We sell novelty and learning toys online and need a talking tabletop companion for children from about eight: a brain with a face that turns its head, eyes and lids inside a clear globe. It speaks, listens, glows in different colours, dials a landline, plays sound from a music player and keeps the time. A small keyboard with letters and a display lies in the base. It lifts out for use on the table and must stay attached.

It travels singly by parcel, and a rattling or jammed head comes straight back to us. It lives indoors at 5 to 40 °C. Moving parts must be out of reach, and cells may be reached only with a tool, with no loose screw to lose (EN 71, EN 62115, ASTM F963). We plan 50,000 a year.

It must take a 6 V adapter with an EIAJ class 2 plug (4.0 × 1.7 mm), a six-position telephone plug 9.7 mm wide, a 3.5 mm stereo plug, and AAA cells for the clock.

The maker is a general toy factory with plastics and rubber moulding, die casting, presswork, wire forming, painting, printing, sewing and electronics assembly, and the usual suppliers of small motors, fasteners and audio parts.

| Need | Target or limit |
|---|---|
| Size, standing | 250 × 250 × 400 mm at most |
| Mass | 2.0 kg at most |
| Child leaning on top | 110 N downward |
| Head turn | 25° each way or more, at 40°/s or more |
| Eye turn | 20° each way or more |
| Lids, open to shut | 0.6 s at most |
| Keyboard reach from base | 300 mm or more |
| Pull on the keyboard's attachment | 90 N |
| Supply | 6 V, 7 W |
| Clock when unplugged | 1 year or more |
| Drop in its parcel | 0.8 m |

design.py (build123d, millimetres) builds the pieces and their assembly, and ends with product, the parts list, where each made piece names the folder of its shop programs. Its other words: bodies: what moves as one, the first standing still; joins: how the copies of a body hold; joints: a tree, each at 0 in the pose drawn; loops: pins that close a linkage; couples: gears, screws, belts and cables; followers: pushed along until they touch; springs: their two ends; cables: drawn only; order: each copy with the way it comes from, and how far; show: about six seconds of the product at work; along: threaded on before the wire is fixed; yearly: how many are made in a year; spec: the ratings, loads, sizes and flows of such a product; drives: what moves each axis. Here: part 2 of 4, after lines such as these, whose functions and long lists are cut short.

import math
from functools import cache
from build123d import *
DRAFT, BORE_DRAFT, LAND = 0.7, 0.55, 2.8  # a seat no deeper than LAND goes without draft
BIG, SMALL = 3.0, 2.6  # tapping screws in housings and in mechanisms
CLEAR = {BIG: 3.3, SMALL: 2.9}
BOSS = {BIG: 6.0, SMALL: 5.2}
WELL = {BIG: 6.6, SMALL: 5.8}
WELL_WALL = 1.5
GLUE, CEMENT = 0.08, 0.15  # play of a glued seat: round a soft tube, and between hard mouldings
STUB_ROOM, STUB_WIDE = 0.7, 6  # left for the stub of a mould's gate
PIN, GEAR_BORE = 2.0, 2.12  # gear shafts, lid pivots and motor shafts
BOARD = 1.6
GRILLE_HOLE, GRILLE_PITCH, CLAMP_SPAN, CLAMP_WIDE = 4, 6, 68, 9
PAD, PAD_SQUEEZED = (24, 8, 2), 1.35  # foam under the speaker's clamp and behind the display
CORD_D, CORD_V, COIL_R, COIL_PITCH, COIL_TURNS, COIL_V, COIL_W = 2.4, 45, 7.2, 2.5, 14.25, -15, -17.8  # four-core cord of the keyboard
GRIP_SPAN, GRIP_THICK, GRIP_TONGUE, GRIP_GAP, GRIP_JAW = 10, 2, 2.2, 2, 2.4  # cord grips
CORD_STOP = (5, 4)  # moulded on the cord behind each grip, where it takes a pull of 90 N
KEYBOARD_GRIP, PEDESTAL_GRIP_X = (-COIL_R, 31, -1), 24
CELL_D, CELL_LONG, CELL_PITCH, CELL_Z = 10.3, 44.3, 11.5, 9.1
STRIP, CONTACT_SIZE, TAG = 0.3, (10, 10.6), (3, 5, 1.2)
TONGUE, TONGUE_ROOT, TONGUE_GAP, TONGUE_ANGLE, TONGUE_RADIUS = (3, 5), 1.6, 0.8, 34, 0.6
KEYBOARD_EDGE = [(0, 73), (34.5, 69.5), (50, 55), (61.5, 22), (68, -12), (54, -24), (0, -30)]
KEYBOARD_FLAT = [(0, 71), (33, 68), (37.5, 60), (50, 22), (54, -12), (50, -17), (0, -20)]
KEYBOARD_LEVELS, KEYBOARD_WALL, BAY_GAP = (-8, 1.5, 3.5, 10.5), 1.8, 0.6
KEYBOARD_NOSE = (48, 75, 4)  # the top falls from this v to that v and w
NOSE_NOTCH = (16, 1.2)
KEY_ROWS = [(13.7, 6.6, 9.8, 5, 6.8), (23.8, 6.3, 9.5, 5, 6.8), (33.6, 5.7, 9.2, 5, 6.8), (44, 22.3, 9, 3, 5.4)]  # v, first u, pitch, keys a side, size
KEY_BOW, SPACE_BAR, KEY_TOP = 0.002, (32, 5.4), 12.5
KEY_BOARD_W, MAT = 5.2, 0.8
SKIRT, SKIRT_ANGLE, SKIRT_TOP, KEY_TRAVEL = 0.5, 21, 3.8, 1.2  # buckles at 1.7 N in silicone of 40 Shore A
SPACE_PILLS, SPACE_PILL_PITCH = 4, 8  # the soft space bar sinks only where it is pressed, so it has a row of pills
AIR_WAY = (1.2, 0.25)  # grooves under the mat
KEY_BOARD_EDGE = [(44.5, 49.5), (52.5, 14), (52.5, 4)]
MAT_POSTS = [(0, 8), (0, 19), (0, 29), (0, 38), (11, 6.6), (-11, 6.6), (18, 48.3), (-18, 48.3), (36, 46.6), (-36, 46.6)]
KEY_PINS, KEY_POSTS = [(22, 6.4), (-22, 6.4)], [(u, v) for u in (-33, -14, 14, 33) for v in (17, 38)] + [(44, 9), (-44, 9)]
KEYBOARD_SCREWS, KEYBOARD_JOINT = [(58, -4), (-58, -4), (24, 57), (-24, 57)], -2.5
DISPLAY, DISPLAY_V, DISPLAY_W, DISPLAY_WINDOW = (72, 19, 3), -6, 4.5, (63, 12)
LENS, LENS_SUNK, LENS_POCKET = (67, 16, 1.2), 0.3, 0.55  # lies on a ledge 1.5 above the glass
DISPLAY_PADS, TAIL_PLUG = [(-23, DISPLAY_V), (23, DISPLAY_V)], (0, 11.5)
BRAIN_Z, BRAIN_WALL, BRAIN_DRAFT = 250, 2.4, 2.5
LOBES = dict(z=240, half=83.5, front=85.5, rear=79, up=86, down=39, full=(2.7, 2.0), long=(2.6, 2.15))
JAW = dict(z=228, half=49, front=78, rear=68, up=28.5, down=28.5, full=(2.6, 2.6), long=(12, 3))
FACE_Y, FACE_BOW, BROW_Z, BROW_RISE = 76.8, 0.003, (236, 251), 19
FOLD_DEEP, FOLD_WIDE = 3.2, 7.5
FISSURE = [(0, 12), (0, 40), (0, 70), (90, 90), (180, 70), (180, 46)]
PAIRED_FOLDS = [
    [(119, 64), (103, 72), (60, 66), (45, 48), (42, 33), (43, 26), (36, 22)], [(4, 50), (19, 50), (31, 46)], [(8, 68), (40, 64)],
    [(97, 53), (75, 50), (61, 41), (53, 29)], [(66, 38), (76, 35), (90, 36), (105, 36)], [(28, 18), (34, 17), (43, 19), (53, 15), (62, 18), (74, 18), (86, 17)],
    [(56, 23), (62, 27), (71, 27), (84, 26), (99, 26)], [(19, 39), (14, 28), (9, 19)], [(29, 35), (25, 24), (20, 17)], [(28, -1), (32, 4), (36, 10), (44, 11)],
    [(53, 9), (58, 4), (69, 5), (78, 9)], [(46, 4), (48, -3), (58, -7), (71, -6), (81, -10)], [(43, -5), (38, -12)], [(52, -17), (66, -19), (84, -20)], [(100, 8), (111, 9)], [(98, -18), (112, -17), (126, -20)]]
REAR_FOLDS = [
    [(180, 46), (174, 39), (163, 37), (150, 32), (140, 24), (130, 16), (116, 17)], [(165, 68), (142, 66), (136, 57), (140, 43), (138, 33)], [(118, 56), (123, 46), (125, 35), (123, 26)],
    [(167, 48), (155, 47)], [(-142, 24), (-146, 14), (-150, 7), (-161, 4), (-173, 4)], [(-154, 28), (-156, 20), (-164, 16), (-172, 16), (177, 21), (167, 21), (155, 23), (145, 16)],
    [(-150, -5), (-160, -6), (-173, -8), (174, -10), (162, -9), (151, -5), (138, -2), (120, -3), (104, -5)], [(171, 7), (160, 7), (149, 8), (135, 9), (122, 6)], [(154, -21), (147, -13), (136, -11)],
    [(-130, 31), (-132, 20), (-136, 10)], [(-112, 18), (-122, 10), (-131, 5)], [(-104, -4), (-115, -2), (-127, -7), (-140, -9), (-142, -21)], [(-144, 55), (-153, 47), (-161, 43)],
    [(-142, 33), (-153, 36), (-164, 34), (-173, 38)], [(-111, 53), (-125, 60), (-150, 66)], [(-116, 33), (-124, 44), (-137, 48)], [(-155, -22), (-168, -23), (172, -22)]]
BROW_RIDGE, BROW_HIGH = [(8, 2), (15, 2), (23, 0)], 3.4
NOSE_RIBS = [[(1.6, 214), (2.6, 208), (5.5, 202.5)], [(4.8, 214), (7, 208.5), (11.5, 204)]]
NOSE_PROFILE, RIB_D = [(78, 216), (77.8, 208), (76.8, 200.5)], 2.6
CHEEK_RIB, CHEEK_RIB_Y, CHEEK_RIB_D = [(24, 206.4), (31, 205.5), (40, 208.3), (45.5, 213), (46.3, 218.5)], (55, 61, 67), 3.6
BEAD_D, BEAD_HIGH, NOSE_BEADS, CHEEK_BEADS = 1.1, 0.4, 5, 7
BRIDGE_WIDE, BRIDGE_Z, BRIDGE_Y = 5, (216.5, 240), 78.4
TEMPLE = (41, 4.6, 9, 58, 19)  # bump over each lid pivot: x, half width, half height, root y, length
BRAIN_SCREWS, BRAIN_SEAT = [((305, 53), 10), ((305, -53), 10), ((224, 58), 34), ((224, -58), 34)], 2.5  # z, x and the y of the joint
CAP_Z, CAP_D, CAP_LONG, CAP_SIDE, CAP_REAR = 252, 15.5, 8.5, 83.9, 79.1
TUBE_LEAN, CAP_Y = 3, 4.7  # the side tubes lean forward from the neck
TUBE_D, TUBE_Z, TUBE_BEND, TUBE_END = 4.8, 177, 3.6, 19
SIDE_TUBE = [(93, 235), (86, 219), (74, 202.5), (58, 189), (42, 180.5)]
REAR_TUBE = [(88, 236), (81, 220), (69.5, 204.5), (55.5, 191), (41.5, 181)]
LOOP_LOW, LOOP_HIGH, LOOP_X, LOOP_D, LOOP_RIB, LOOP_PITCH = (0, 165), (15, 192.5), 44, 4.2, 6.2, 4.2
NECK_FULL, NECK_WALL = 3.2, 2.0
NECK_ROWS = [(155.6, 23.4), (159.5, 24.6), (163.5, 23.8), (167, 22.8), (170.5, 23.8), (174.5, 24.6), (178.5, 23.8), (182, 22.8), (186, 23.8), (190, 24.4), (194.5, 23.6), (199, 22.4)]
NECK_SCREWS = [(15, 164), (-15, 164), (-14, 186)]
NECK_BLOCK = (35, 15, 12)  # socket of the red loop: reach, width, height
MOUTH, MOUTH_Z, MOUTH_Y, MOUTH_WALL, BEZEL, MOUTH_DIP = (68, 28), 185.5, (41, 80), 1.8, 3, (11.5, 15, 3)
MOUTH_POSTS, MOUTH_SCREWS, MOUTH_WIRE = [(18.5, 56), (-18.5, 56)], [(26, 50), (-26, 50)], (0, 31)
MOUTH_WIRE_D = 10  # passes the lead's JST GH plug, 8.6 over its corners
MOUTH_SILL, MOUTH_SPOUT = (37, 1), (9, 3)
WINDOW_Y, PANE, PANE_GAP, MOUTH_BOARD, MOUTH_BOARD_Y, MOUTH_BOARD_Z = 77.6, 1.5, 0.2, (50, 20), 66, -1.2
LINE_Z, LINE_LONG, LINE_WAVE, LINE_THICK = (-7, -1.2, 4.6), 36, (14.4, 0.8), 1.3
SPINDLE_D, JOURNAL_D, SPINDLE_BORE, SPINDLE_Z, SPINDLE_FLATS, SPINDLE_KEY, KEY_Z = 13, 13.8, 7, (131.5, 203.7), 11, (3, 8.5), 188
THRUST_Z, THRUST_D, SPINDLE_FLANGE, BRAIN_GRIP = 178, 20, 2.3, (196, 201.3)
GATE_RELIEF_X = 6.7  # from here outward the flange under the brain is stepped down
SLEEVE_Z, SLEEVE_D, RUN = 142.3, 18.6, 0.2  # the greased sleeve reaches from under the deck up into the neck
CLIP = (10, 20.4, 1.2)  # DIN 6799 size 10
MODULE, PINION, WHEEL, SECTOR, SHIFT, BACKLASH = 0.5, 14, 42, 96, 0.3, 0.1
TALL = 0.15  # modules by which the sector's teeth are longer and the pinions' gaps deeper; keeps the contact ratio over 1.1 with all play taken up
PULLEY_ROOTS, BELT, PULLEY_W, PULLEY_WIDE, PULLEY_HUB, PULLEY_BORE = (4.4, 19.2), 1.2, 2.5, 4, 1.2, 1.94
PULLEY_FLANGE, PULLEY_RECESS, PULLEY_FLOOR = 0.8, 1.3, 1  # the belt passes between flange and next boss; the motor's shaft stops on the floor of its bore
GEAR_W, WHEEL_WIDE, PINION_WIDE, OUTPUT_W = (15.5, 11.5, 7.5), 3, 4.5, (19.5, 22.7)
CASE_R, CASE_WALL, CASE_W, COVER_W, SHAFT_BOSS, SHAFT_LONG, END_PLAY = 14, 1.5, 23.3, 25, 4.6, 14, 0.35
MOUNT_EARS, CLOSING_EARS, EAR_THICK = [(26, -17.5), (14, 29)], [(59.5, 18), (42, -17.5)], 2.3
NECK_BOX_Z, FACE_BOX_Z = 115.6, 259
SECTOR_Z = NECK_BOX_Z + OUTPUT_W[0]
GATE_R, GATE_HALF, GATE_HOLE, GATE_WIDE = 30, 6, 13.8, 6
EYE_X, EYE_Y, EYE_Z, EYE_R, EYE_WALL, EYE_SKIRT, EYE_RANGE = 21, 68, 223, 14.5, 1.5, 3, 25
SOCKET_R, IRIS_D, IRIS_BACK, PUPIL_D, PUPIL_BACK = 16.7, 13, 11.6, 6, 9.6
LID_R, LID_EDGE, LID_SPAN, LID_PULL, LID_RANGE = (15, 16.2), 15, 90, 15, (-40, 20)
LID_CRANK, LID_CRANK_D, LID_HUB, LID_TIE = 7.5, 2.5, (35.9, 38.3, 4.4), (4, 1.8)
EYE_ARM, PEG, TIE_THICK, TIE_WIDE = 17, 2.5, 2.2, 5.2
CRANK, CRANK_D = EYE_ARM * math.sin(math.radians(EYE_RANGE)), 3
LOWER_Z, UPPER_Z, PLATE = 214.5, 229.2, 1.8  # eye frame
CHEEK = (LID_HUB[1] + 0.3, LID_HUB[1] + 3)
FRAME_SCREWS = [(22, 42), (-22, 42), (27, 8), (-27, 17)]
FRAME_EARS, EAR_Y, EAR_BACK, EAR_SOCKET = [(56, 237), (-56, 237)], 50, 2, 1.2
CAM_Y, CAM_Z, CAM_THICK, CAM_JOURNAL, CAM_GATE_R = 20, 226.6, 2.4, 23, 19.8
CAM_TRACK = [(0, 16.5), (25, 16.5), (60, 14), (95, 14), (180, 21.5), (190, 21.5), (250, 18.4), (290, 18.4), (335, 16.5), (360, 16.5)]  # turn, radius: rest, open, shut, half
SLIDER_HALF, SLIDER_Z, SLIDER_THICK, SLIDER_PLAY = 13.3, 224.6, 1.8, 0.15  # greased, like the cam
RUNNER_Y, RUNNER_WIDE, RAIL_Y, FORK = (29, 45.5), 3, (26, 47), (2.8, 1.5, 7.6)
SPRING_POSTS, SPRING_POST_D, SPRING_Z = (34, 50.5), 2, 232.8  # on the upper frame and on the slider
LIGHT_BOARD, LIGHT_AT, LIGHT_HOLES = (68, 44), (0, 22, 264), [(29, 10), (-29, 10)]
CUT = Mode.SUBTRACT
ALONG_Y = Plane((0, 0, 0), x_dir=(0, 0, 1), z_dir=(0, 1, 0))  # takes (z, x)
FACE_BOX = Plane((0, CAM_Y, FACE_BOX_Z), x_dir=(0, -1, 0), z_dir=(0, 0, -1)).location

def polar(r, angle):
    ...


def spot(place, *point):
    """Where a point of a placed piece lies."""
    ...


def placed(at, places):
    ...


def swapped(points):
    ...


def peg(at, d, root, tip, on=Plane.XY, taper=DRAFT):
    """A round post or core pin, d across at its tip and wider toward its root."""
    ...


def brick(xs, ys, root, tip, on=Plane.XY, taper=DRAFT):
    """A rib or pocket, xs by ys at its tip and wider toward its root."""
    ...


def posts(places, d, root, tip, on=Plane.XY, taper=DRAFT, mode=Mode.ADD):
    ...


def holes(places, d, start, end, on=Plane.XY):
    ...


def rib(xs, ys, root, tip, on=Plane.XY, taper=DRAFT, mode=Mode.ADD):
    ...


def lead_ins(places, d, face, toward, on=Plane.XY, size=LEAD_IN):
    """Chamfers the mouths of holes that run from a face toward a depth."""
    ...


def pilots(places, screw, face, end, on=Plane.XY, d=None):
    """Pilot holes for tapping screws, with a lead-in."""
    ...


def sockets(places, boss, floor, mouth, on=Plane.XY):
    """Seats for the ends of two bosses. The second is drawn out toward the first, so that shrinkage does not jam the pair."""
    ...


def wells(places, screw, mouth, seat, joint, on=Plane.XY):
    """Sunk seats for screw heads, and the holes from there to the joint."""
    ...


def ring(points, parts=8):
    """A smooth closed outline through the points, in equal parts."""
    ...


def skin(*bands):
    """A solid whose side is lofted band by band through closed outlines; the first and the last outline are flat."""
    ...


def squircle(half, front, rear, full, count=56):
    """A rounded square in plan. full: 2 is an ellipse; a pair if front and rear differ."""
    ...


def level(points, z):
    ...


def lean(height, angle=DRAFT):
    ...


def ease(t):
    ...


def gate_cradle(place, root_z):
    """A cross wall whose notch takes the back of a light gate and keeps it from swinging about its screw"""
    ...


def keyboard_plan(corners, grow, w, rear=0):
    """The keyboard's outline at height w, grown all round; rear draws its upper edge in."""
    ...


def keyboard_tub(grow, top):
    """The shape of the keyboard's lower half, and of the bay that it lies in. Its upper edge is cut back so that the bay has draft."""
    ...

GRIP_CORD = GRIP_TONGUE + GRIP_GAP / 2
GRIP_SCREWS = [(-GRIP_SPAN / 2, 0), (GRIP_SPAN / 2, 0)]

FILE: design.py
def contact(cells):
    """A battery contact, lying as it leaves the strip: a plate with a tongue for each cell, which meets its plus pole or centres the spring."""
    (wide, high), (tongue, long) = CONTACT_SIZE, TONGUE
    root, (tag, tag_long, tag_hole) = TONGUE_ROOT, TAG
    with BuildPart() as part:
        with BuildSketch():
            with Locations((0, high / 2)):
                RectangleRounded(wide + (cells - 1) * CELL_PITCH, high, 0.5)
            if cells == 1:  # solder tag
                Rectangle(tag, high + tag_long, align=(Align.CENTER, Align.MIN))
                with Locations((0, high + tag_long - tag / 2)):
                    Circle(tag_hole / 2, mode=CUT)
            with Locations((0, root + (long + TONGUE_GAP) / 2)), GridLocations(CELL_PITCH, 0, cells, 1):
                Rectangle(tongue + 2 * TONGUE_GAP, long + TONGUE_GAP, mode=CUT)
        extrude(amount=STRIP)
        bend = math.radians(TONGUE_ANGLE) * (TONGUE_RADIUS + 0.43 * STRIP)
        for k in range(cells):
            with BuildSketch(Plane.YZ.offset((k - (cells - 1) / 2) * CELL_PITCH)):
                with BuildLine():
                    start = Line((root - 0.5, STRIP / 2), (root + 0.5 - bend / 2, STRIP / 2))
                    knee = JernArc(start @ 1, start % 1, TONGUE_RADIUS + STRIP / 2, TONGUE_ANGLE)
                    PolarLine(knee @ 1, long - 0.5 - bend / 2, TONGUE_ANGLE)
                trace(line_width=STRIP)
            extrude(amount=tongue / 2, both=True)
    return part.part


def make_end_contact():
    return contact(1)


def make_bridge_contact():
    return contact(2)


def make_speaker_clamp():
    with BuildPart() as part:
        with BuildSketch():
            SlotCenterToCenter(CLAMP_SPAN, CLAMP_WIDE)
            with GridLocations(CLAMP_SPAN, 0, 2, 1):
                Circle(CLEAR[SMALL] / 2, mode=CUT)
        extrude(amount=2)
        rib((-CLAMP_SPAN / 2 + 4, CLAMP_SPAN / 2 - 4), (-0.6, 0.6), 2, 4)
    return part.part


def make_cord_grip():
    """A bar whose tongue closes on the keyboard's cord over a saddle; the cord's stop bears on the two."""
    with BuildPart() as part:
        with BuildSketch():
            SlotCenterToCenter(GRIP_SPAN, 6.4)
            with Locations(*GRIP_SCREWS):
                Circle(CLEAR[SMALL] / 2, mode=CUT)
        extrude(amount=GRIP_THICK)
        rib((-2.2, 2.2), (-GRIP_JAW / 2, GRIP_JAW / 2), 0, -GRIP_TONGUE)
    return part.part


# ================================================================ keyboard
KEYS = [(side * (u0 + k * pitch), v - KEY_BOW * (u0 + k * pitch) ** 2, size, size) for v, u0, pitch, count, size in KEY_ROWS for side in (-1, 1) for k in range(count)] + [(0, KEY_ROWS[-1][0], *SPACE_BAR)]
PILLS = {(u, v): [(u, v)] for u, v, *_ in KEYS[:-1]}  # of each key
PILLS[KEYS[-1][:2]] = placed(KEYS[-1], [((k - (SPACE_PILLS - 1) / 2) * SPACE_PILL_PITCH, 0) for k in range(SPACE_PILLS)])


def keyboard_crown(inset):
    """The upper half: a low rim, side facets, a flat for the keys and a nose that falls away."""
    _, split_w, rim, top = KEYBOARD_LEVELS
    start, end, low = KEYBOARD_NOSE
    with BuildPart() as crown:
        edge = keyboard_plan(KEYBOARD_EDGE, -0.1 - 1.3 * inset, rim - inset / 2)
        add(skin([keyboard_plan(KEYBOARD_EDGE, -1.2 * inset, split_w - inset), edge], [edge, keyboard_plan(KEYBOARD_FLAT, -inset * 0.7, top - inset)]))
        with BuildSketch(Plane.YZ):
            with BuildLine():
                fall = TangentArc((start, top - inset + 0.01), (end, low - inset), tangent=(1, -0.04))
                Polyline(fall @ 1, (end, top + 5), (start, top + 5), fall @ 0)
            make_face()
        extrude(amount=80, both=True, mode=CUT)
    return crown.part


def finger_notch():
    return brick((-10, 10), (KEYBOARD_EDGE[0][1] - 4.5, 90), 10, -3)


def cord_channel():
    # Lets the cord out downward in the bay, and rearward under the keyboard on a table
    u, v, _ = KEYBOARD_GRIP
    half = CORD_STOP[0] / 2 + 0.3
    return brick((u - half, u + half), (KEYBOARD_EDGE[-1][1], v - 3.5), KEYBOARD_LEVELS[0] - 1, KEYBOARD_LEVELS[0] + CORD_D + 0.4, taper=3)


LENS_W = KEYBOARD_LEVELS[3] - LENS_SUNK - LENS[2]


def make_keyboard_top():
    top, under = KEYBOARD_LEVELS[3], KEYBOARD_LEVELS[3] - KEYBOARD_WALL
    half, back = DISPLAY[0] / 2 + 0.2, DISPLAY_V - DISPLAY[1] / 2 - 0.2
    with BuildPart() as room:
        add(keyboard_crown(KEYBOARD_WALL))
        posts(KEYBOARD_SCREWS, BOSS[SMALL], top, KEYBOARD_JOINT, mode=CUT)
        rib((-half - 1.4, half + 1.4), (back - 1.4, KEY_PINS[0][1]), top, DISPLAY_W + DISPLAY[2], mode=CUT)  # ledge between lens and glass
    with BuildPart() as part:
        add(keyboard_crown(0))
        add(room.part, mode=CUT)
        posts(KEYBOARD_SCREWS, BOSS[SMALL], KEYBOARD_LEVELS[1], KEYBOARD_JOINT)
        pilots(KEYBOARD_SCREWS, SMALL, KEYBOARD_JOINT, 5)
        posts(KEY_PINS, 1.8, under, KEY_BOARD_W - BOARD - 0.5, taper=0.5)
        posts(MAT_POSTS, 1.6, under + 0.5, KEY_BOARD_W + MAT)
        for side in (-1, 1):  # locate the display
            rib((side * half, side * (half + 1.2)), (DISPLAY_V - 7, DISPLAY_V + 7), under, DISPLAY_W + 0.7)
            rib((side * 15, side * 30), (back - 1.2, back), under, DISPLAY_W + 0.7)
        with BuildSketch(Plane.XY.offset(under - 1)):
            for u, v, wide, high in KEYS:
                with Locations((u, v)):
                    RectangleRounded(wide + 0.5, high + 0.5, 1.4)
        extrude(amount=4, mode=CUT)
        for size, radius, w in ((DISPLAY_WINDOW, 1, DISPLAY_W), ((LENS[0] + 2 * CEMENT, LENS[1] + 2 * CEMENT), 1.5 + CEMENT, LENS_W)):
            with BuildSketch(Plane.XY.offset(w)):
                with Locations((0, DISPLAY_V)):
                    RectangleRounded(*size, radius)
            extrude(amount=top + 1 - w, mode=CUT)
        rib((-STUB_WIDE / 2, STUB_WIDE / 2), (DISPLAY_V - LENS[1] / 2, DISPLAY_V), LENS_W, LENS_W - LENS_POCKET, mode=CUT)  # takes the stub of the lens's gate
        nose = KEYBOARD_EDGE[0][1] - NOSE_NOTCH[1]
        rib((-NOSE_NOTCH[0] / 2, NOSE_NOTCH[0] / 2), (nose, nose + 10), top, 0, mode=CUT)
    return part.part


def make_display_lens():
    with BuildPart() as part:
        with BuildSketch():
            RectangleRounded(*LENS[:2], 1.5)
        extrude(amount=LENS[2])
    return part.part


def make_keyboard_bottom():
    low, split_w = KEYBOARD_LEVELS[:2]
    floor, (u, v, w) = low + KEYBOARD_WALL, KEYBOARD_GRIP
    with BuildPart() as room:
        add(keyboard_tub(-KEYBOARD_WALL, split_w + 1))
        rib((u - 4.4, u + 4.4), (KEYBOARD_EDGE[-1][1], 16), floor - 1, low + CORD_D + 2, taper=3, mode=CUT)  # roof of the cord's channel
    with BuildPart() as part:
        add(keyboard_tub(0, split_w))
        add(room.part, mode=CUT)
        posts(KEYBOARD_SCREWS, WELL[SMALL] + 2.6, floor, KEYBOARD_JOINT)
        wells(KEYBOARD_SCREWS, SMALL, low, KEYBOARD_JOINT - 1.8, KEYBOARD_JOINT)
        posts(KEY_POSTS, 2.6, floor, KEY_BOARD_W - BOARD)
        posts(placed(KEYBOARD_GRIP, GRIP_SCREWS), BOSS[SMALL], floor, KEYBOARD_GRIP[2])
        rib((u - GRIP_SPAN / 2, u + GRIP_SPAN / 2), (v - GRIP_JAW / 2, v + GRIP_JAW / 2), floor, w - GRIP_TONGUE - GRIP_GAP)  # saddle, and seat of the cord's stop
        rib((u - 2, u + 2), (v + GRIP_JAW / 2 + 0.02, v + GRIP_JAW / 2 + CORD_STOP[1] + 0.3), floor, w - GRIP_CORD - CORD_STOP[0] / 2, mode=CUT)
        pilots(placed(KEYBOARD_GRIP, GRIP_SCREWS), SMALL, w, low)  # open below, so that the screws cannot bottom
        for x, y in [(a, b + k) for a, b in DISPLAY_PADS for k in (-2.4, 2.4)]:  # ribs under the display's foam
            rib((x - 9, x + 9), (y - 0.6, y + 0.6), floor, DISPLAY_W - PAD_SQUEEZED)
        add([finger_notch(), cord_channel()], mode=CUT)
    return part.part


KEY_BOARD_CORNERS = KEY_BOARD_EDGE[::-1] + [(-u, v) for u, v in KEY_BOARD_EDGE]


def make_key_mat():
    """Each key stands on a tall skirt, which buckles under a finger."""
    roof, knee = SKIRT_TOP - 0.1, MAT - 0.1
    inset = SKIRT / math.cos(math.radians(SKIRT_ANGLE)) - lean(SKIRT_TOP - roof, SKIRT_ANGLE)
    with BuildPart() as part:
        with BuildSketch() as plan:
            Polygon(*KEY_BOARD_CORNERS, align=None)
            fillet(plan.vertices(), 2)
        extrude(amount=MAT, dir=(0, 0, 1))
        add([brick((u - a / 2, u + a / 2), (v - b / 2, v + b / 2), MAT, SKIRT_TOP, taper=SKIRT_ANGLE) for u, v, a, b in KEYS])
        with BuildSketch(Plane.XY.offset(SKIRT_TOP)):
            for u, v, wide, high in KEYS:
                with Locations((u, v)):
                    RectangleRounded(wide - 0.1, high - 0.1, 1.2)
        extrude(amount=KEY_TOP - KEY_BOARD_W - SKIRT_TOP)
        for root, tip, grow, taper in ((knee, roof, -inset, SKIRT_ANGLE), (0, knee, lean(roof - knee, SKIRT_ANGLE) - inset, 0)):
            add([brick((u - a / 2 - grow, u + a / 2 + grow), (v - b / 2 - grow, v + b / 2 + grow), root, tip, taper=taper) for u, v, a, b in KEYS], mode=CUT)
        with BuildSketch():  # each row of keys breathes through the mat's edges
            for v, *_ in KEY_ROWS:
                SlotArc(Edge.make_three_point_arc(*[(u, v - KEY_BOW * u * u) for u in (-55, 0, 55)]), AIR_WAY[0])
        extrude(amount=AIR_WAY[1], dir=(0, 0, 1), mode=CUT)
        posts([at for pills in PILLS.values() for at in pills], 3, roof, KEY_TRAVEL, taper=5)  # carbon pills are laid in the mould; drawn as part of the mat
        holes(KEY_PINS, 1.9, 0, MAT)
    return part.part


# ================================================================ brain
BRAIN_ROWS, BRAIN_COLUMNS = 52, 192


def gauge(mass, x, y, z, inset):
    """1 on the surface of a rounded mass, less inside it."""
    z -= mass["z"]
    n, m = mass["full"][z < 0], mass["long"][y < 0]
    section = ((abs(x) / (mass["half"] - inset)) ** n + (abs(z) / (mass["down" if z < 0 else "up"] - inset)) ** n) ** (1 / n)
    return (section ** m + (abs(y) / (mass["rear" if y < 0 else "front"] - inset)) ** m) ** (1 / m)


@cache
def brain_reach(dx, dy, dz, inset):
    """How far the smooth brain reaches from its middle: lobes and jaw blended, and the face set back under the brow."""
    def off(r):
        x, y, z = r * dx, r * dy, BRAIN_Z + r * dz
        mass = (gauge(LOBES, x, y, z, inset) ** -50 + gauge(JAW, x, y, z, inset) ** -50) ** (-1 / 50)
        brow = ease((z - 0.7 * inset - BROW_Z[0] + 0.004 * (abs(x) - EYE_X) ** 2 - 2.5) / (BROW_Z[1] - BROW_Z[0]))
        face = max(y, 0) / (FACE_Y - FACE_BOW * x * x - inset + BROW_RISE * brow)
        return (mass ** 80 + face ** 80) ** (1 / 80) - 1
    a, b = 75, 95
    fa, fb = off(a), off(b)
    while abs(fb) > 1e-5:
        a, fa, b = b, fb, b - fb * (b - a) / (fb - fa)
        fb = off(b)
    return b


@cache
def fold_points(ridge):
    """Points along the folds, or along the brow ridges, on a ball of the brain's size, sorted into cells."""
    both = lambda lines: [[(side * a, e) for a, e in line] for line in lines for side in (-1, 1)]
    cells = {}
    for line in both([BROW_RIDGE]) if ridge else [FISSURE, *both(PAIRED_FOLDS), *REAR_FOLDS]:
        path = Edge.make_spline([Vector(*polar(polar(80, e)[0], 90 - a), polar(80, e)[1]) for a, e in line])
        steps = int(path.length / 1.2) + 1
        for k in range(steps + 1):
            p = tuple(path.position_at(k / steps).normalized() * 80)
            cells.setdefault(tuple(v // 10 for v in p), []).append(p)
    return cells


@cache
def relief(*way):
    """How far the folds sink the surface in a direction, or the brows raise it."""
    p = [80 * v for v in way]
    around = [(p[0] // 10 + i, p[1] // 10 + j, p[2] // 10 + k) for i in (-1, 0, 1) for j in (-1, 0, 1) for k in (-1, 0, 1)]
    fold, brow = (min((math.dist(p, q) for cell in around for q in fold_points(ridge).get(cell, ())), default=99) for ridge in (False, True))
    return BROW_HIGH * ease(1 - brow / 8.5) - FOLD_DEEP * max(1 - (math.hypot(fold, 1.6) - 1.6) / FOLD_WIDE, 0) ** 2


@cache
def brain_half(side, inset=0):
    """The front (1) or rear (-1) half as a solid, lofted through rings about Y. No ring is wider than the one before, so the folds draw."""
    rows = [[] for _ in range(BRAIN_ROWS)]
    for column in range(BRAIN_COLUMNS):
        c, s = polar(1, 360 * column / BRAIN_COLUMNS + 90)
        for k, row in enumerate(rows):
            out, along = polar(1, 89.6 * k / (BRAIN_ROWS - 1))
            way = (round(out * c, 9), side * along, round(out * s, 9))
            r = brain_reach(abs(way[0]), *way[1:], inset) + min(relief(*way), relief(*way) * (1 - inset / 8))
            if k:
                slope = math.tan(math.radians(BRAIN_DRAFT if s > -0.9 else 1))
                r = min(r, (last[0] + slope * last[1]) / (out + slope * along))
            last = (r * out, r * along)
            row.append((r * way[0], r * way[1], BRAIN_Z + r * way[2]))
    tip = sum(p[1] for p in rows[-1]) / BRAIN_COLUMNS
    rows[-1] = [(x, tip, z) for x, _, z in rows[-1]]
    return skin([ring(row) for row in rows])


def temples(inset):
    x, wide, high, root, long = TEMPLE
    rows = [polar(1, a) for a in (0, 20, 40, 55, 70, 82)]
    return [skin([ring([(side * x + polar((wide + 1.6 - inset) * r, a)[0], root + (long - inset) * y + 0.01, EYE_Z + polar((high + 2 - inset) * r, a)[1]) for a in range(0, 360, 30)], 2) for r, y in rows]) for side in (-1, 1)]


def eye_sockets():
    return [peg((EYE_Z, side * EYE_X), 2 * SOCKET_R, 110, EYE_Y - 6, ALONG_Y, 0.5) for side in (-1, 1)]


def nose_ribs():
    with BuildPart() as ribs:
        with BuildSketch(Plane.XZ.offset(-64)):
            for line in NOSE_RIBS:
                for side in (-1, 1):
                    SlotArc(Edge.make_three_point_arc(*[(side * x, z) for x, z in line]), RIB_D)
        extrude(amount=-15, taper=1)
        with BuildSketch(Plane.YZ):
            with BuildLine():
                crest = ThreePointArc(*NOSE_PROFILE)
                Polyline(crest @ 1, (60, NOSE_PROFILE[-1][1]), (60, NOSE_PROFILE[0][1]), crest @ 0)
            make_face()
        extrude(amount=20, both=True, mode=Mode.INTERSECT)
        (y0, z0, _), r = crest.arc_center, crest.radius
        for line in NOSE_RIBS:  # a row of beads on each rib
            for k in range(NOSE_BEADS):
                x, z, _ = Edge.make_three_point_arc(*line) @ ((k + 0.2) / (NOSE_BEADS - 0.4))
                y = y0 + math.sqrt(r * r - (z - z0) ** 2)
                posts([(z, -x), (z, x)], BEAD_D - 0.3, y - 1.5, y + BEAD_HIGH, ALONG_Y, 12)
    return ribs.part


def cheek_ribs():
    with BuildPart() as ribs:
        for k, y in enumerate(CHEEK_RIB_Y):
            for side in (-1, 1):
                with BuildLine():
                    path = Spline([(side * (x - 0.5 * k), y, z + 0.35 * k) for x, z in CHEEK_RIB])
                with BuildSketch(Plane(path @ 0, x_dir=(path % 0).cross(Vector(0, side, 0)), z_dir=path % 0)):
                    Circle(CHEEK_RIB_D / 2)
                sweep(path=path)
                for t in [0.2 + 0.55 * n / (CHEEK_BEADS - 1) for n in range(CHEEK_BEADS)]:  # beads along its underside
                    out = Vector(side * (path % t).Z, 0, -abs((path % t).X))
                    x, _, z = path @ t + out * (CHEEK_RIB_D / 2 - BEAD_D / 4)
                    posts([(x, y)], BEAD_D - 0.3, z + 1, z - BEAD_HIGH - BEAD_D / 4, taper=12)
    return ribs.part


def spindle_seat(side):
    """The half collar of a brain shell that closes round the spindle."""
    with BuildPart() as seat:
        posts([(0, 0)], THRUST_D + 1, *BRAIN_GRIP, taper=0)
        split(bisect_by=Plane.XZ, keep=Keep.BOTTOM if side > 0 else Keep.TOP)
    return seat.part


def flange_room(side):
    # A flat in the jaw's floor under the spindle's top flange
    return brick((BRAIN_GRIP[1] + 0.1, BRAIN_GRIP[1] + 4), (-9, 9), 0, side * 9, ALONG_Y, BORE_DRAFT)


# Each tube lies in the XY plane of its frame: right, left, rear.
TUBES = [Pos(0, CAP_Y, CAP_Z) * Rot(-TUBE_LEAN, 0, 0) * Rot(0, 0, a) * Rot(90, 0, 0) * Pos(0, -CAP_Z) for a in (0, 180)] + [Rot(0, 0, 270) * Rot(90, 0, 0)]


def tube_holes(z, r0, r1):
    return [at * peg((z, 0), TUBE_D + GLUE, r0, r1, Plane.YZ, 0) for at in TUBES[:2]]


def floor_holes(start=MOUTH_Z):
    """Ways through the jaw for the mouth's posts and its cable."""
    return [peg(at, BOSS[SMALL] + 1, start, LOWER_Z - 9, taper=0) for at in MOUTH_POSTS] + [peg(MOUTH_WIRE, MOUTH_WIRE_D, start, LOWER_Z - 9, taper=0)]


def make_brain_front():
    with BuildPart() as room:
        add(brain_half(1, BRAIN_WALL))
        add(temples(1.6))
        add([peg(at, BOSS[BIG], 80, joint, ALONG_Y, 0.5) for at, joint in BRAIN_SCREWS], mode=CUT)
        posts(swapped(FRAME_EARS), BOSS[BIG], 80, EAR_Y, ALONG_Y, mode=CUT)
    with BuildPart() as part:
        add(brain_half(1))
        add(temples(0))
        add([nose_ribs(), cheek_ribs(), brick(BRIDGE_Z, (-BRIDGE_WIDE / 2, BRIDGE_WIDE / 2), BRIDGE_Y - 3, BRIDGE_Y, ALONG_Y, 20)])
        add([room.part, flange_room(1)], mode=CUT)
        add(spindle_seat(1))
        holes([(0, 0)], SPINDLE_D + 0.1, BRAIN_GRIP[0], BRAIN_GRIP[1] + 3)
        rib((BRAIN_GRIP[0] - 1, BRAIN_GRIP[1] + 1), (-SPINDLE_KEY[0] / 2 - 0.05, SPINDLE_KEY[0] / 2 + 0.05), 0, SPINDLE_KEY[1] + 0.1, ALONG_Y, 0, CUT)
        add(eye_sockets() + tube_holes(CAP_Z, CAP_SIDE - 8, CAP_SIDE + 2) + floor_holes(), mode=CUT)
        for at, joint in BRAIN_SCREWS:
            pilots([at], BIG, joint, joint + 24, ALONG_Y)
        pilots(swapped(FRAME_EARS), BIG, EAR_Y, EAR_Y + 12, ALONG_Y)
    return part.part


def make_brain_rear():
    tubes = [peg(at, WELL[BIG] + 2 * WELL_WALL, -80, joint, ALONG_Y, 0.5) for at, joint in BRAIN_SCREWS]
    with BuildPart() as room:
        add(brain_half(-1, BRAIN_WALL))
        add(tubes, mode=CUT)
    with BuildPart() as part:
        add(brain_half(-1))
        add([room.part, flange_room(-1)], mode=CUT)
        add([spindle_seat(-1), *[peg(at, WELL[BIG] + 2 * WELL_WALL, 0, joint, ALONG_Y, 0.5) for at, joint in BRAIN_SCREWS]])
        holes([(0, 0)], SPINDLE_D + 0.1, BRAIN_GRIP[0], BRAIN_GRIP[1] + 3)
        for at, joint in BRAIN_SCREWS:
            wells([at], BIG, -70, joint - BRAIN_SEAT, joint, ALONG_Y)
        holes([(CAP_Z, 0)], TUBE_D + GLUE, -CAP_REAR - 2, -CAP_REAR + 8, ALONG_Y)
    return part.part


# ================================================================ neck and tubes
def neck_body(inset):
    rows = [level(squircle(*[half - inset] * 3, NECK_FULL, 40), z) for z, half in NECK_ROWS]
    return skin(rows)


def neck_notches(side):
    # Openings in the two end walls, for the deck's sleeve and the brain's collar
    half = THRUST_D / 2 + 0.9
    return [brick((-half, half), (z - 2, z + 2), 0, side * half, Plane.YZ, 3) for z, _ in (NECK_ROWS[0], NECK_ROWS[-1])]


def neck_half(side):
    """The half on the +X (1) or -X (-1) side; the screws go in from -X."""
    on = Plane.YZ
    reach, wide, high = NECK_BLOCK
    with BuildPart() as block:
        with BuildSketch(on):
            with Locations(LOOP_HIGH):
                RectangleRounded(wide + 0.8, high + 0.8, 4.4)
        extrude(amount=side * reach, taper=DRAFT)
    low, top = NECK_ROWS[0][0], NECK_ROWS[-1][0]
    with BuildPart() as room:
        add(neck_body(NECK_WALL))
        rib((-30, 30), (low + 1.45, top - 1.45), 0, side * 26, on, BORE_DRAFT, Mode.INTERSECT)
        rib((LOOP_HIGH[0] - wide / 2 + 2.4, LOOP_HIGH[0] + wide / 2 - 2.4), (LOOP_HIGH[1] - high / 2 + 2.4, LOOP_HIGH[1] + high / 2 - 2.4), 0, side * (reach - 3), on)
        for z in (THRUST_Z + SPINDLE_FLANGE + 0.1, BRAIN_GRIP[0] - SPINDLE_FLANGE - 1.5):  # bulkheads that grip the spindle
            rib((-10, 10), (z, z + 1.4), side * 30, 0, on, 0.5, CUT)
        posts(NECK_SCREWS, WELL[SMALL] + 2.6, side * 30, 0, on, mode=CUT)
    with BuildPart() as part:
        add(neck_body(0))
        rib((-30, 30), (low + 0.3, top - 0.3), 0, side * 26, on, BORE_DRAFT, Mode.INTERSECT)
        add(block.part)
        add([room.part, *neck_notches(side)], mode=CUT)
        holes([(0, 0)], SPINDLE_D, THRUST_Z, BRAIN_GRIP[0])
        rib((-SPINDLE_KEY[0] / 2, SPINDLE_KEY[0] / 2), (0, SPINDLE_KEY[1] + 0.1), KEY_Z - 1, BRAIN_GRIP[0], taper=0, mode=CUT)
        if side < 0:
            wells(NECK_SCREWS, SMALL, -30, -2, 0, on)
        else:
            posts(NECK_SCREWS, WELL[SMALL], 30, 9, on, mode=CUT)
            pilots(NECK_SCREWS, SMALL, 0, 7.6, on)
        add(tube_holes(TUBE_Z, 15, 30), mode=CUT)
        holes([LOOP_LOW, LOOP_HIGH], LOOP_D + GLUE, side * 15, side * 40, on)
        holes([(TUBE_Z, 0)], TUBE_D, -15, -30, ALONG_Y)
    return part.part


def make_neck_right():
    return neck_half(1)


def make_neck_left():
    return neck_half(-1)

def make_spindle():
    low, top = SPINDLE_Z
    groove = SECTOR_Z - CLIP[2] - 0.05
    with BuildPart() as part:
        posts([(0, 0)], SPINDLE_D, low, top, taper=0)
        chamfer(part.edges().sort_by(Axis.Z)[0], 0.5)
        for z in (THRUST_Z, BRAIN_GRIP[0] - SPINDLE_FLANGE):
            posts([(0, 0)], THRUST_D, z, z + SPINDLE_FLANGE, taper=0)
        rib((GATE_RELIEF_X, THRUST_D), (-THRUST_D, THRUST_D), BRAIN_GRIP[0], BRAIN_GRIP[0] - STUB_ROOM, taper=0, mode=CUT)  # clears the stubs of the brain's two gates
        posts([(0, 0)], JOURNAL_D, THRUST_Z, THRUST_Z - LAND - 0.2, taper=0)
        posts([(0, 0)], THRUST_D - 3, BRAIN_GRIP[1] + 0.1, top, taper=0)
        rib((-SPINDLE_KEY[0] / 2, SPINDLE_KEY[0] / 2), (0, SPINDLE_KEY[1]), KEY_Z, BRAIN_GRIP[1] + 0.1, taper=0)
        for side in (-1, 1):  # flats that drive the sector
            rib((side * SPINDLE_FLATS / 2, side * SPINDLE_D), (-10, 10), low, SLEEVE_Z - END_PLAY, taper=0, mode=CUT)
        with BuildSketch(Plane.XY.offset(groove)):
            Circle(SPINDLE_D)
            Circle(CLIP[0] / 2, mode=CUT)
        extrude(amount=CLIP[2] + 0.05, mode=CUT)
        for end in SPINDLE_Z:
            posts([(0, 0)], SPINDLE_BORE, end, sum(SPINDLE_Z) / 2, taper=BORE_DRAFT, mode=CUT)
    return part.part


def make_tube_cap():
    with BuildPart() as part:
        posts([(0, 0)], CAP_D, 0, CAP_LONG, taper=1)
        posts([(0, 0)], CAP_D - 3, CAP_LONG, 2.5, taper=1, mode=CUT)
        fillet(part.edges().group_by(Axis.Z)[-1], 0.5)
        posts([(0, 0)], TUBE_D + 2.6, 2.5, CAP_LONG - 2, taper=1)
        posts([(0, 0)], TUBE_D + 0.04, CAP_LONG, 0, taper=BORE_DRAFT, mode=CUT)
    return part.part


def blue_tube(seat, through):
    """Drawn in XY as radius and height: out of the cap, sharply down, and round into the neck."""
    with BuildPart() as part:
        with BuildLine() as path:
            stem = Line((seat - 5, CAP_Z), (seat + CAP_LONG - 1, CAP_Z))
            knee = JernArc(stem @ 1, stem % 1, TUBE_BEND, -90)
            tail = Line((28, TUBE_Z), (TUBE_END, TUBE_Z))
            Spline(knee @ 1, *through, tail @ 0, tangents=(knee % 1, tail % 0))
        with BuildSketch(Plane(stem @ 0, z_dir=stem % 0)):
            Circle(TUBE_D / 2)
        sweep(path=path.wire())
    return part.part


def make_side_tube():
    return blue_tube(CAP_SIDE, SIDE_TUBE)


def make_rear_tube():
    return blue_tube(CAP_REAR, REAR_TUBE)


LOOP_SPAN = math.dist(LOOP_LOW, LOOP_HIGH)


def make_red_loop():
    with BuildPart() as part:
        with BuildLine() as path:
            low = Line((TUBE_END, 0), (LOOP_X, 0))
            bow = JernArc(low @ 1, low % 1, LOOP_SPAN / 2, 180)
            Line(bow @ 1, (NECK_BLOCK[0] - 5, LOOP_SPAN))
        with BuildSketch(Plane(low @ 0, z_dir=low % 0)):
            Circle(LOOP_D / 2)
        line = path.wire()
        sweep(path=line)
        for k in range(int((line.length - 13) / LOOP_PITCH) + 1):
            at = (7 + k * LOOP_PITCH) / line.length
            posts([(0, 0)], LOOP_RIB, -1.1, 1.1, Plane(line @ at, x_dir=(0, 0, 1), z_dir=line % at), 0)
    return part.part


# ================================================================ mouth: its origin is on the neck's axis, level with its seam
def mouth_outline(inset):
    """A slot with a dip under the nose."""
    inner, outer, deep = MOUTH_DIP
    top = MOUTH[1] / 2 - inset
    with BuildSketch() as outline:
        SlotOverall(MOUTH[0] - 2 * inset, MOUTH[1] - 2 * inset)
        Polygon((-inner - 0.4 * inset, top - deep), (inner + 0.4 * inset, top - deep), (outer + 0.4 * inset, top), (-outer - 0.4 * inset, top), align=None, mode=CUT)
    return outline.sketch


def mouth_body(inset, side):
    rear, front = MOUTH_Y[0] + inset, MOUTH_Y[1] - inset
    half = MOUTH[0] / 2 + 1 - inset
    with BuildPart() as body:
        with BuildSketch():
            Polygon((-half + 6, rear), (half - 6, rear), (half, rear + 6), (half, front), (-half, front), (-half, rear + 6), align=None)
        extrude(amount=side * MOUTH[1], taper=1)
        extrude(Plane.XZ * mouth_outline(inset), amount=100, dir=(0, 1, 0), mode=Mode.INTERSECT)
    return body.part


def mouth_openings():
    """The window inside the bezel, and the hole for the cable."""
    with BuildSketch() as opening:
        add(mouth_outline(BEZEL))
        with Locations((0, BEZEL - MOUTH[1] / 2)):
            Trapezoid(MOUTH_SILL[0] + 1, 2 * MOUTH_SILL[1], 70, mode=CUT)
    window = Solid.extrude(Plane.XZ.offset(3 - MOUTH_Y[1]) * opening.sketch.face(), (0, 5, 0))
    return [window, peg((0, 0), 5, MOUTH_Y[0] - MOUTH_SPOUT[1] - 1, MOUTH_Y[0] + 3, ALONG_Y, 0)]


def mouth_half(side):
    with BuildPart() as room:
        add(mouth_body(MOUTH_WALL, side))
        tip = (MOUTH[1] / 2 - MOUTH_WALL - MOUTH_DIP[2] - 2) if side > 0 else -(MOUTH[1] / 2 - MOUTH_WALL - 4.4)
        for y0, y1 in ((WINDOW_Y - 2 * PANE - 1.3, WINDOW_Y - 2 * PANE - 0.1), (MOUTH_BOARD_Y + BOARD + 0.1, MOUTH_BOARD_Y + BOARD + 1.3), (MOUTH_BOARD_Y - 1.3, MOUTH_BOARD_Y - 0.1)):
            for end in (-1, 1):  # ribs that hold window, mask and board
                rib((end * 19, end * 24), (y0, y1), side * 15, tip, mode=CUT)
        posts(MOUTH_SCREWS, BOSS[SMALL] if side > 0 else WELL[SMALL] + 2.6, side * 15, 0, mode=CUT)
    with BuildPart() as part:
        add(mouth_body(0, side))
        posts([(0, 0)], MOUTH_SPOUT[0], MOUTH_Y[0] + 1, MOUTH_Y[0] - MOUTH_SPOUT[1], ALONG_Y, 0)
        split(bisect_by=Plane.XY, keep=Keep.TOP if side > 0 else Keep.BOTTOM)
        add(room.part, mode=CUT)
        add(mouth_openings(), mode=CUT)
        if side > 0:
            pilots(MOUTH_SCREWS, SMALL, 0, 9)
            posts(MOUTH_POSTS, BOSS[SMALL], MOUTH[1] / 2 - 1, LOWER_Z - 7 - MOUTH_Z)
            posts(MOUTH_POSTS, CLEAR[SMALL] - 0.1, LOWER_Z - MOUTH_Z, MOUTH[1] / 2 - MOUTH_WALL, taper=BORE_DRAFT, mode=CUT)
        else:
            wells(MOUTH_SCREWS, SMALL, -15, -2, 0)
            edge = MOUTH_WALL + PANE_GAP - MOUTH[1] / 2  # a pocket takes the stubs of the gates of window and mask
            rib((-STUB_WIDE / 2, STUB_WIDE / 2), (WINDOW_Y - 2 * PANE - PANE_GAP, WINDOW_Y + PANE_GAP), edge, edge - STUB_ROOM, mode=CUT)
    return part.part


def make_mouth_top():
    return mouth_half(1)


def make_mouth_bottom():
    return mouth_half(-1)


def make_mouth_window():
    with BuildPart() as part:
        extrude(mouth_outline(MOUTH_WALL + PANE_GAP), amount=PANE, dir=(0, 0, 1))
    return part.part


def wavy_line(thick, long):
    pitch, swing = LINE_WAVE
    xs = [long * (k / 20 - 0.5) for k in range(21)]
    with BuildSketch() as line:
        with BuildLine():
            upper, lower = (Spline([(x, swing * math.cos(2 * math.pi * x / pitch) + side * thick / 2) for x in xs]) for side in (1, -1))
            Line(upper @ 0, lower @ 0)
            Line(upper @ 1, lower @ 1)
        make_face()
    return line.sketch


def make_mouth_mask():
    with BuildPart() as part:
        extrude(mouth_outline(MOUTH_WALL + PANE_GAP), amount=PANE, dir=(0, 0, 1))
        for z in LINE_Z:
            extrude(Pos(0, z) * wavy_line(LINE_THICK + 0.2, LINE_LONG + 2 * STUB_ROOM), amount=PANE, dir=(0, 0, 1), mode=CUT)  # longer than the guide by the stub of its gate
        for a, b in zip(LINE_Z, LINE_Z[1:]):  # baffles between the lines
            rib((-LINE_LONG / 2, LINE_LONG / 2), ((a + b) / 2 - 0.5, (a + b) / 2 + 0.5), PANE, WINDOW_Y - PANE - MOUTH_BOARD_Y - BOARD - 1.5)
    return part.part


GUIDE_DEEP = WINDOW_Y - PANE - MOUTH_BOARD_Y - BOARD


def lamp_gap():
    # Room for the lamps between the two legs of a light guide
    return brick((-LINE_LONG / 2 + 2, LINE_LONG / 2 - 2), (-3, 3), GUIDE_DEEP + 1, GUIDE_DEEP - 2, taper=3)


def make_light_guide():
    with BuildPart() as part:
        add(skin([wavy_line(LINE_THICK, LINE_LONG).wire(), Pos(0, 0, GUIDE_DEEP) * wavy_line(LINE_THICK - 0.2, LINE_LONG - 0.2).wire()]))
        add(lamp_gap(), mode=CUT)
    return part.part


# ================================================================ eyes and lids: each eye about its own middle, the pair of lids about the point midway between the eyes
def make_eyeball():
    """Looks along its own Z."""
    inner = EYE_R - EYE_WALL
    with BuildPart() as part:
        with BuildSketch(Plane.XZ):
            with BuildLine():
                rim = (IRIS_D / 2, math.sqrt(EYE_R ** 2 - IRIS_D ** 2 / 4))
                back = (math.sqrt(inner ** 2 - PUPIL_BACK ** 2), PUPIL_BACK)
                RadiusArc(rim, (EYE_R, 0), EYE_R)
                Polyline((EYE_R, 0), (EYE_R - 0.1, -EYE_SKIRT), (inner + 0.05, -EYE_SKIRT), (inner, 0))
                RadiusArc(back, (inner, 0), inner)
                Polyline(back, ((PUPIL_D + CEMENT) / 2, PUPIL_BACK), ((PUPIL_D + CEMENT) / 2, IRIS_BACK), (IRIS_D / 2, IRIS_BACK), rim)
            make_face()
            with Locations(((IRIS_D + PUPIL_D) / 4, IRIS_BACK)):  # well for the cement and the gate of the iris
                Rectangle(2, 2 * STUB_ROOM, mode=CUT)
        revolve(axis=Axis.Z)
    return part.part


def make_iris():
    """A domed ring set into the eyeball."""
    with BuildPart() as part:
        Sphere(EYE_R)
        posts([(0, 0)], IRIS_D - CEMENT, IRIS_BACK, EYE_R + 1, taper=0, mode=Mode.INTERSECT)
        holes([(0, 0)], PUPIL_D + CEMENT, 0, EYE_R + 1)
    return part.part


def make_eye_lever():
    low, top = LOWER_Z - EYE_Z, UPPER_Z + PLATE - EYE_Z
    with BuildPart() as part:
        for shoulder, end in ((low + PLATE + 0.05, low), (top - PLATE - 0.15, top)):
            posts([(0, 0)], 3.8, 0, shoulder)
            posts([(0, 0)], PEG, shoulder, end, taper=0)
        with BuildSketch():
            with Locations((0, -EYE_ARM / 2)):
                SlotCenterToCenter(EYE_ARM, 4, rotation=90)
        extrude(amount=1.2, both=True)
        posts([(0, -EYE_ARM)], 3.8, 0, low + PLATE + TIE_THICK + 0.3)
        posts([(0, -EYE_ARM)], PEG, 0, low + PLATE + 0.3, taper=0)
        posts([(0, 0)], 3.4, 0, PUPIL_BACK, ALONG_Y, 0)
        rib((-5, 5), (PUPIL_BACK - 1.5, PUPIL_BACK), -1.2, 1.2, taper=0)  # shoulder that sets the eyeball on its axis
        posts([(0, 0)], PUPIL_D, PUPIL_BACK, PUPIL_BACK + 4, ALONG_Y, 0)
    return part.part


LID_TURN = LID_PULL + 90  # where the crank points, from straight ahead


def make_lids():
    """Both lids on one crankshaft along X; the crank points along -Y, and a tie that stiffens it along +Y."""
    first = LID_EDGE + 90 - LID_PULL
    with BuildPart() as part:
        with BuildSketch():
            with Locations((-EYE_X, 0), (EYE_X, 0)):
                Circle(LID_R[1])
                Circle(LID_R[0], mode=CUT)
            split(bisect_by=Plane.XZ, keep=Keep.BOTTOM)
        shells = revolve(axis=Axis.X, revolution_arc=LID_SPAN, mode=Mode.PRIVATE)
        add(shells.rotate(Axis.X, first))
        for side in (-1, 1):
            posts([(0, 0)], LID_HUB[2], side * LID_HUB[0], side * LID_HUB[1], Plane.YZ, 0)
            posts([(0, 0)], 4.4, side * 1.8, side * (EYE_X - LID_R[0] + 0.1), Plane.YZ, 0)
            with BuildSketch(Plane.YZ.offset(side * 1.8)):
                with Locations((-LID_CRANK / 2, 0)):
                    SlotCenterToCenter(LID_CRANK, 4.4)
                with Locations((LID_TIE[0] / 2, 0)):
                    SlotCenterToCenter(LID_TIE[0], 3)
            extrude(amount=side * 2)
            holes([(0, 0)], PIN + 0.1, side * (LID_HUB[0] - 0.5), side * (LID_HUB[1] + 1), Plane.YZ)
            lead_ins([(0, 0)], PIN + 0.1, side * LID_HUB[1], 0, Plane.YZ, 0.3)
        posts([(-LID_CRANK, 0)], LID_CRANK_D, -1.8, 1.8, Plane.YZ, 0)
        posts([(LID_TIE[0], 0)], LID_TIE[1], -1.8, 1.8, Plane.YZ, 0)
    return part.part


def make_tie_bar():
    middle = CAM_Y - EYE_Y + EYE_ARM
    with BuildPart() as part:
        with BuildSketch():
            SlotCenterToCenter(2 * EYE_X, TIE_WIDE)
            with Locations((0, (middle - CRANK) / 2)):
                SlotCenterToCenter(CRANK - middle, 6.6, rotation=90)
            with Locations((0, 5)):
                Rectangle(10, 4.8, mode=CUT)
            with Locations((0, middle - 0.1)):
                SlotCenterToCenter(2 * CRANK + 0.4, CRANK_D + 0.2, rotation=90, mode=CUT)
            with Locations((-EYE_X, 0), (EYE_X, 0)):
                Circle(PEG / 2 + 0.1, mode=CUT)
        extrude(amount=TIE_THICK)
    return part.part


CRANK_Y = EYE_Y + polar(LID_CRANK, LID_TURN)[0]
NOSE_Y = CAM_Y + CAM_TRACK[0][1]
SPRING_Y = (SPRING_POSTS[0] + SPRING_POST_D / 2, SPRING_POSTS[1] - SPRING_POST_D / 2)


def make_lid_slider():
    """Its spring draws it back on to the cam, and its fork works the lids both ways. The runners reach back under the cam, so the nose always lies within their guided length."""
    top, (wide, prong, high), slot = CAM_Z + CAM_THICK - SLIDER_Z, FORK, LID_CRANK_D / 2 + SLIDER_PLAY
    (rear, front), inner = RUNNER_Y, SLIDER_HALF - RUNNER_WIDE
    half = [(SLIDER_HALF, front), (SLIDER_HALF, rear), (inner, rear), (inner, front - 5), (4.5, front - 5), (2.6, NOSE_Y - 0.6)]
    with BuildPart() as part:
        with BuildSketch():
            Polygon(*half[::-1], *[(-x, y) for x, y in half], align=None)
        extrude(amount=SLIDER_THICK, dir=(0, 0, 1))
        rib((-wide / 2, wide / 2), (front - 1, CRANK_Y + slot + prong), 0, 1.2, taper=0)
        posts([(0, NOSE_Y + 2)], 4, SLIDER_THICK, top, taper=0)
        rib((-1.2, 1.2), (NOSE_Y + 2, CRANK_Y - slot - 1), 1.2, top - 0.4)
        posts([(0, SPRING_POSTS[1])], SPRING_POST_D - 0.06, top - 0.4, SPRING_Z + 3 - SLIDER_Z, taper=BORE_DRAFT)
        for side in (-1, 1):
            rib((0.1 - wide / 2, wide / 2 - 0.1), (CRANK_Y + side * (slot + 0.04), CRANK_Y + side * (slot + prong - 0.1)), 1.2, high, taper=BORE_DRAFT)
        rib((-wide, wide), (CRANK_Y - slot, CRANK_Y + slot), high, high - 0.6, taper=45, mode=CUT)
    return part.part


FACE_GATE = Pos(CAM_GATE_R, CAM_Y, CAM_Z + CAM_THICK / 2) * Rot(180, 0, 0)


def eye_arms():
    """The two arms of a frame plate that reach into the eyeballs."""
    with BuildSketch() as arms:
        with Locations((-EYE_X, EYE_Y - 10), (EYE_X, EYE_Y - 10)):
            SlotCenterToCenter(20, 6, rotation=90)
        with Locations((-EYE_X, EYE_Y), (EYE_X, EYE_Y)):
            Circle(PEG / 2 + 0.1, mode=CUT)
    return arms.sketch


def make_lower_frame():
    top = LOWER_Z + PLATE
    with BuildPart() as part:
        with BuildSketch(Plane.XY.offset(LOWER_Z)) as plate:
            Polygon((-31, 5), (22, 5), (22, 4), (32, 4), (37, 16), (37, 24), (31, 32), (31, 54), (22, 57), (-22, 57), (-31, 54), align=None)
            add(eye_arms())
            with Locations(*MOUTH_POSTS):
                Circle(3)
        extrude(amount=PLATE)
        posts(FRAME_SCREWS, BOSS[SMALL], top, UPPER_Z)
        pilots(FRAME_SCREWS, SMALL, UPPER_Z, top)
        posts(placed((0, CAM_Y), [polar(12.6, a) for a in (0, 180, 270)]), 2.6, top, CAM_Z)  # carry the cam
        for side in (-1, 1):  # rails of the slider
            rib((side * (SLIDER_HALF - 1), side * (SLIDER_HALF + 1.4)), RAIL_Y, top, SLIDER_Z)
            rib((side * (SLIDER_HALF + SLIDER_PLAY), side * (SLIDER_HALF + 1.4)), RAIL_Y, SLIDER_Z, SLIDER_Z + SLIDER_THICK - 0.2, taper=0)
        add(gate_cradle(FACE_GATE, top))
        gate = spot(FACE_GATE, GATE_HOLE, 0, GATE_HALF)
        posts([gate[:2]], BOSS[SMALL], top, gate[2])
        pilots([gate[:2]], SMALL, gate[2], LOWER_Z)
        posts(MOUTH_POSTS, BOSS[SMALL], LOWER_Z, LOWER_Z - 7)
        pilots(MOUTH_POSTS, SMALL, LOWER_Z - 7, top - 1)
        rib((-3.5, 3.5), (5.4, 7.6), LOWER_Z, SPINDLE_Z[1] + 0.1)  # leg that rests the gearbox's weight on the spindle, which slides in under its chamfer
        chamfer(part.edges().group_by(Axis.Z)[0].sort_by(Axis.Y)[0], 0.8)
    return part.part


def cheek(side, outline):
    """A drafted wall under the upper frame that carries a lid pivot."""
    with BuildPart() as wall:
        with BuildSketch(Plane.YZ):
            Polygon(*outline, align=None)
        extrude(amount=side * 50, dir=(1, 0, 0))
        low, slope = EYE_Z - 3, lean(UPPER_Z - EYE_Z + 3, BORE_DRAFT)
        rib((side * (CHEEK[0] + slope), side * (CHEEK[1] - slope)), (40, 80), UPPER_Z, low, taper=BORE_DRAFT, mode=Mode.INTERSECT)
    return wall.part


def make_upper_frame():
    top = UPPER_Z + PLATE
    mounts = [spot(FACE_BOX, *ear)[:2] for ear in MOUNT_EARS]
    lights = placed(LIGHT_AT, LIGHT_HOLES)
    with BuildPart() as part:
        with BuildSketch(Plane.XY.offset(UPPER_Z)):
            Polygon((-33, 2), (-12, 2), (10, 2), (13, -10), (22, -10), (32, 5), (32, 15.5), (16.5, 15.5), (16.5, 24.5), (34, 24.5), (34, 36), (61, 43), (61, EAR_Y), (-61, EAR_Y), (-61, 43), (-33, 36), align=None)
            with Locations((0, EAR_Y)):  # way for the slider's post
                SlotOverall(2 * (EAR_Y - SPRING_POSTS[1]) + 8, SPRING_POST_D + 1.2, rotation=90, mode=CUT)
            add(eye_arms())
            for side in (-1, 1):
                with Locations((side * sum(CHEEK) / 2, EYE_Y - 13)):
                    Rectangle(CHEEK[1] - CHEEK[0], 12)
            with Locations((0, CAM_Y)):
                Circle(CAM_JOURNAL / 2 + 0.1, mode=CUT)
            with Locations(*FRAME_SCREWS):
                Circle(CLEAR[SMALL] / 2, mode=CUT)
        extrude(amount=PLATE)
        with BuildSketch(Plane.XY.offset(top)):  # the arms to the ears are thicker
            for side in (-1, 1):
                Polygon(*[(side * x, y) for x, y in ((30, 36.5), (60.5, 43.7), (60.5, EAR_Y - 1), (30, EAR_Y - 1))][::side], align=None)
        extrude(amount=1.2, dir=(0, 0, 1))
        for side in (-1, 1):
            add(cheek(side, [(EAR_Y - 2, UPPER_Z), (EYE_Y - 3, EYE_Z - 2.5), (EYE_Y + 1.2, EYE_Z - 2.5), (EYE_Y + 2.5, EYE_Z - 1), (EYE_Y + 2.4, EYE_Z + 1.5), (EYE_Y - 7, UPPER_Z)]))
            holes([(EYE_Y, EYE_Z)], PIN - 0.03, side * (CHEEK[0] - 1), side * (CHEEK[1] + 1), Plane.YZ)
            lead_ins([(EYE_Y, EYE_Z)], PIN - 0.03, side * CHEEK[1], 0, Plane.YZ)
            rib((side * (SLIDER_HALF - 2), side * (SLIDER_HALF - 0.6)), (41, EAR_Y - 0.5), UPPER_Z, SLIDER_Z + SLIDER_THICK + 0.2, taper=0)  # holds the slider down
        posts([(0, SPRING_POSTS[0])], SPRING_POST_D - 0.06, top, SPRING_Z + 3, taper=BORE_DRAFT)
        for x, z in FRAME_EARS:  # each ear takes the end of a boss of the brain
            rib((x - 4.8, x + 4.8), (EAR_Y - EAR_BACK, EAR_Y + EAR_SOCKET), UPPER_Z, z + 4.8, taper=0.5)
        add(sockets(swapped(FRAME_EARS), BOSS[BIG], EAR_Y, EAR_Y + EAR_SOCKET, ALONG_Y), mode=CUT)
        holes(swapped(FRAME_EARS), CLEAR[BIG], EAR_Y - EAR_BACK - 1, EAR_Y, ALONG_Y)
        posts(mounts, BOSS[SMALL], top, FACE_BOX_Z - COVER_W)
        posts(mounts, BOSS[SMALL], UPPER_Z, UPPER_Z - 3)
        pilots(mounts, SMALL, FACE_BOX_Z - COVER_W, UPPER_Z - 3)
        posts(lights, BOSS[SMALL] + 0.6, top, LIGHT_AT[2])
        posts(lights, 3, UPPER_Z, LIGHT_AT[2] - 10, mode=CUT)
        pilots(lights, SMALL, LIGHT_AT[2], LIGHT_AT[2] - 8.8)
    return part.part


# ================================================================ gears
def teeth(count, shift, span=None, inset=0):
    """An involute wheel in plan with a tooth on +X, or the sector of one with span teeth to each side."""
    pressure = math.radians(20)
    pitch = MODULE * count / 2
    base, tip, root = pitch * math.cos(pressure), pitch + MODULE * (1 + shift + TALL * (count == SECTOR)) - inset, pitch - MODULE * (1.25 - shift + TALL * (count == PINION)) - inset
    involute = lambda a: math.tan(a) - a
    thick = MODULE * (math.pi / 2 + 2 * shift * math.tan(pressure)) - BACKLASH / 2 - 2.2 * inset
    half = lambda r: math.degrees(thick / (2 * pitch) + involute(pressure) - involute(math.acos(min(base / r, 1))))
    start = max(base, root)
    edges, ends = [], []
    for k in range(-span, span + 1) if span else range(count):
        flanks = [[polar(r, 360 * k / count + side * half(r)) for r in (root, start, (start + tip) / 2, tip)] for side in (-1, 1)]
        for flank in flanks:
            edges += [Edge.make_three_point_arc(*flank[1:])] + ([Edge.make_line(*flank[:2])] if start > root else [])
        edges.append(Edge.make_line(flanks[0][3], flanks[1][3]))
        ends += [flanks[0][0], flanks[1][0]]
    gaps = ends[1:] + ([(0, 0), (0, 0)] if span else []) + ends[:1]
    return Face(Wire(edges + [Edge.make_line(a, b) for a, b in zip(gaps[::2], gaps[1::2])]))


def toothed(count, shift, z0, z1, span=None):
    extrude(Pos(0, 0, z0) * teeth(count, shift, span), amount=z1 - z0, dir=(0, 0, 1))


def pulley_rim(root):
    """Two flanges and a groove for the belt, which lies in the middle of the width."""
    r, tip, middle, half = root / 2, root / 2 + PULLEY_FLANGE, PULLEY_WIDE / 2, BELT / 2 + 0.1
    with BuildSketch(Plane.XZ) as rim:
        Polygon((0, 0), (tip, 0), (tip, middle - half - 0.2), (r, middle - half), (r, middle + half), (tip, middle + half + 0.2), (tip, PULLEY_WIDE), (0, PULLEY_WIDE), align=None)
    return rim.sketch


def make_motor_pulley():
    with BuildPart() as part:
        revolve(pulley_rim(PULLEY_ROOTS[0]), Axis.Z)
        posts([(0, 0)], PULLEY_ROOTS[0], PULLEY_WIDE, PULLEY_WIDE + PULLEY_HUB, taper=0)
        holes([(0, 0)], PULLEY_BORE, PULLEY_FLOOR, PULLEY_WIDE + PULLEY_HUB)
        lead_ins([(0, 0)], PULLEY_BORE, PULLEY_WIDE + PULLEY_HUB, 0, size=0.3)
    return part.part


def make_pulley_gear():
    with BuildPart() as part:
        revolve(pulley_rim(PULLEY_ROOTS[1]), Axis.Z)
        posts([(0, 0)], PULLEY_ROOTS[1] - 3.2, 0, PULLEY_WIDE - 1.6, taper=2, mode=CUT)
        posts([(0, 0)], SHAFT_BOSS, PULLEY_WIDE, PULLEY_RECESS)
        toothed(PINION, SHIFT, PULLEY_WIDE, PULLEY_WIDE + PINION_WIDE)
        holes([(0, 0)], GEAR_BORE, 0, 10)
    return part.part
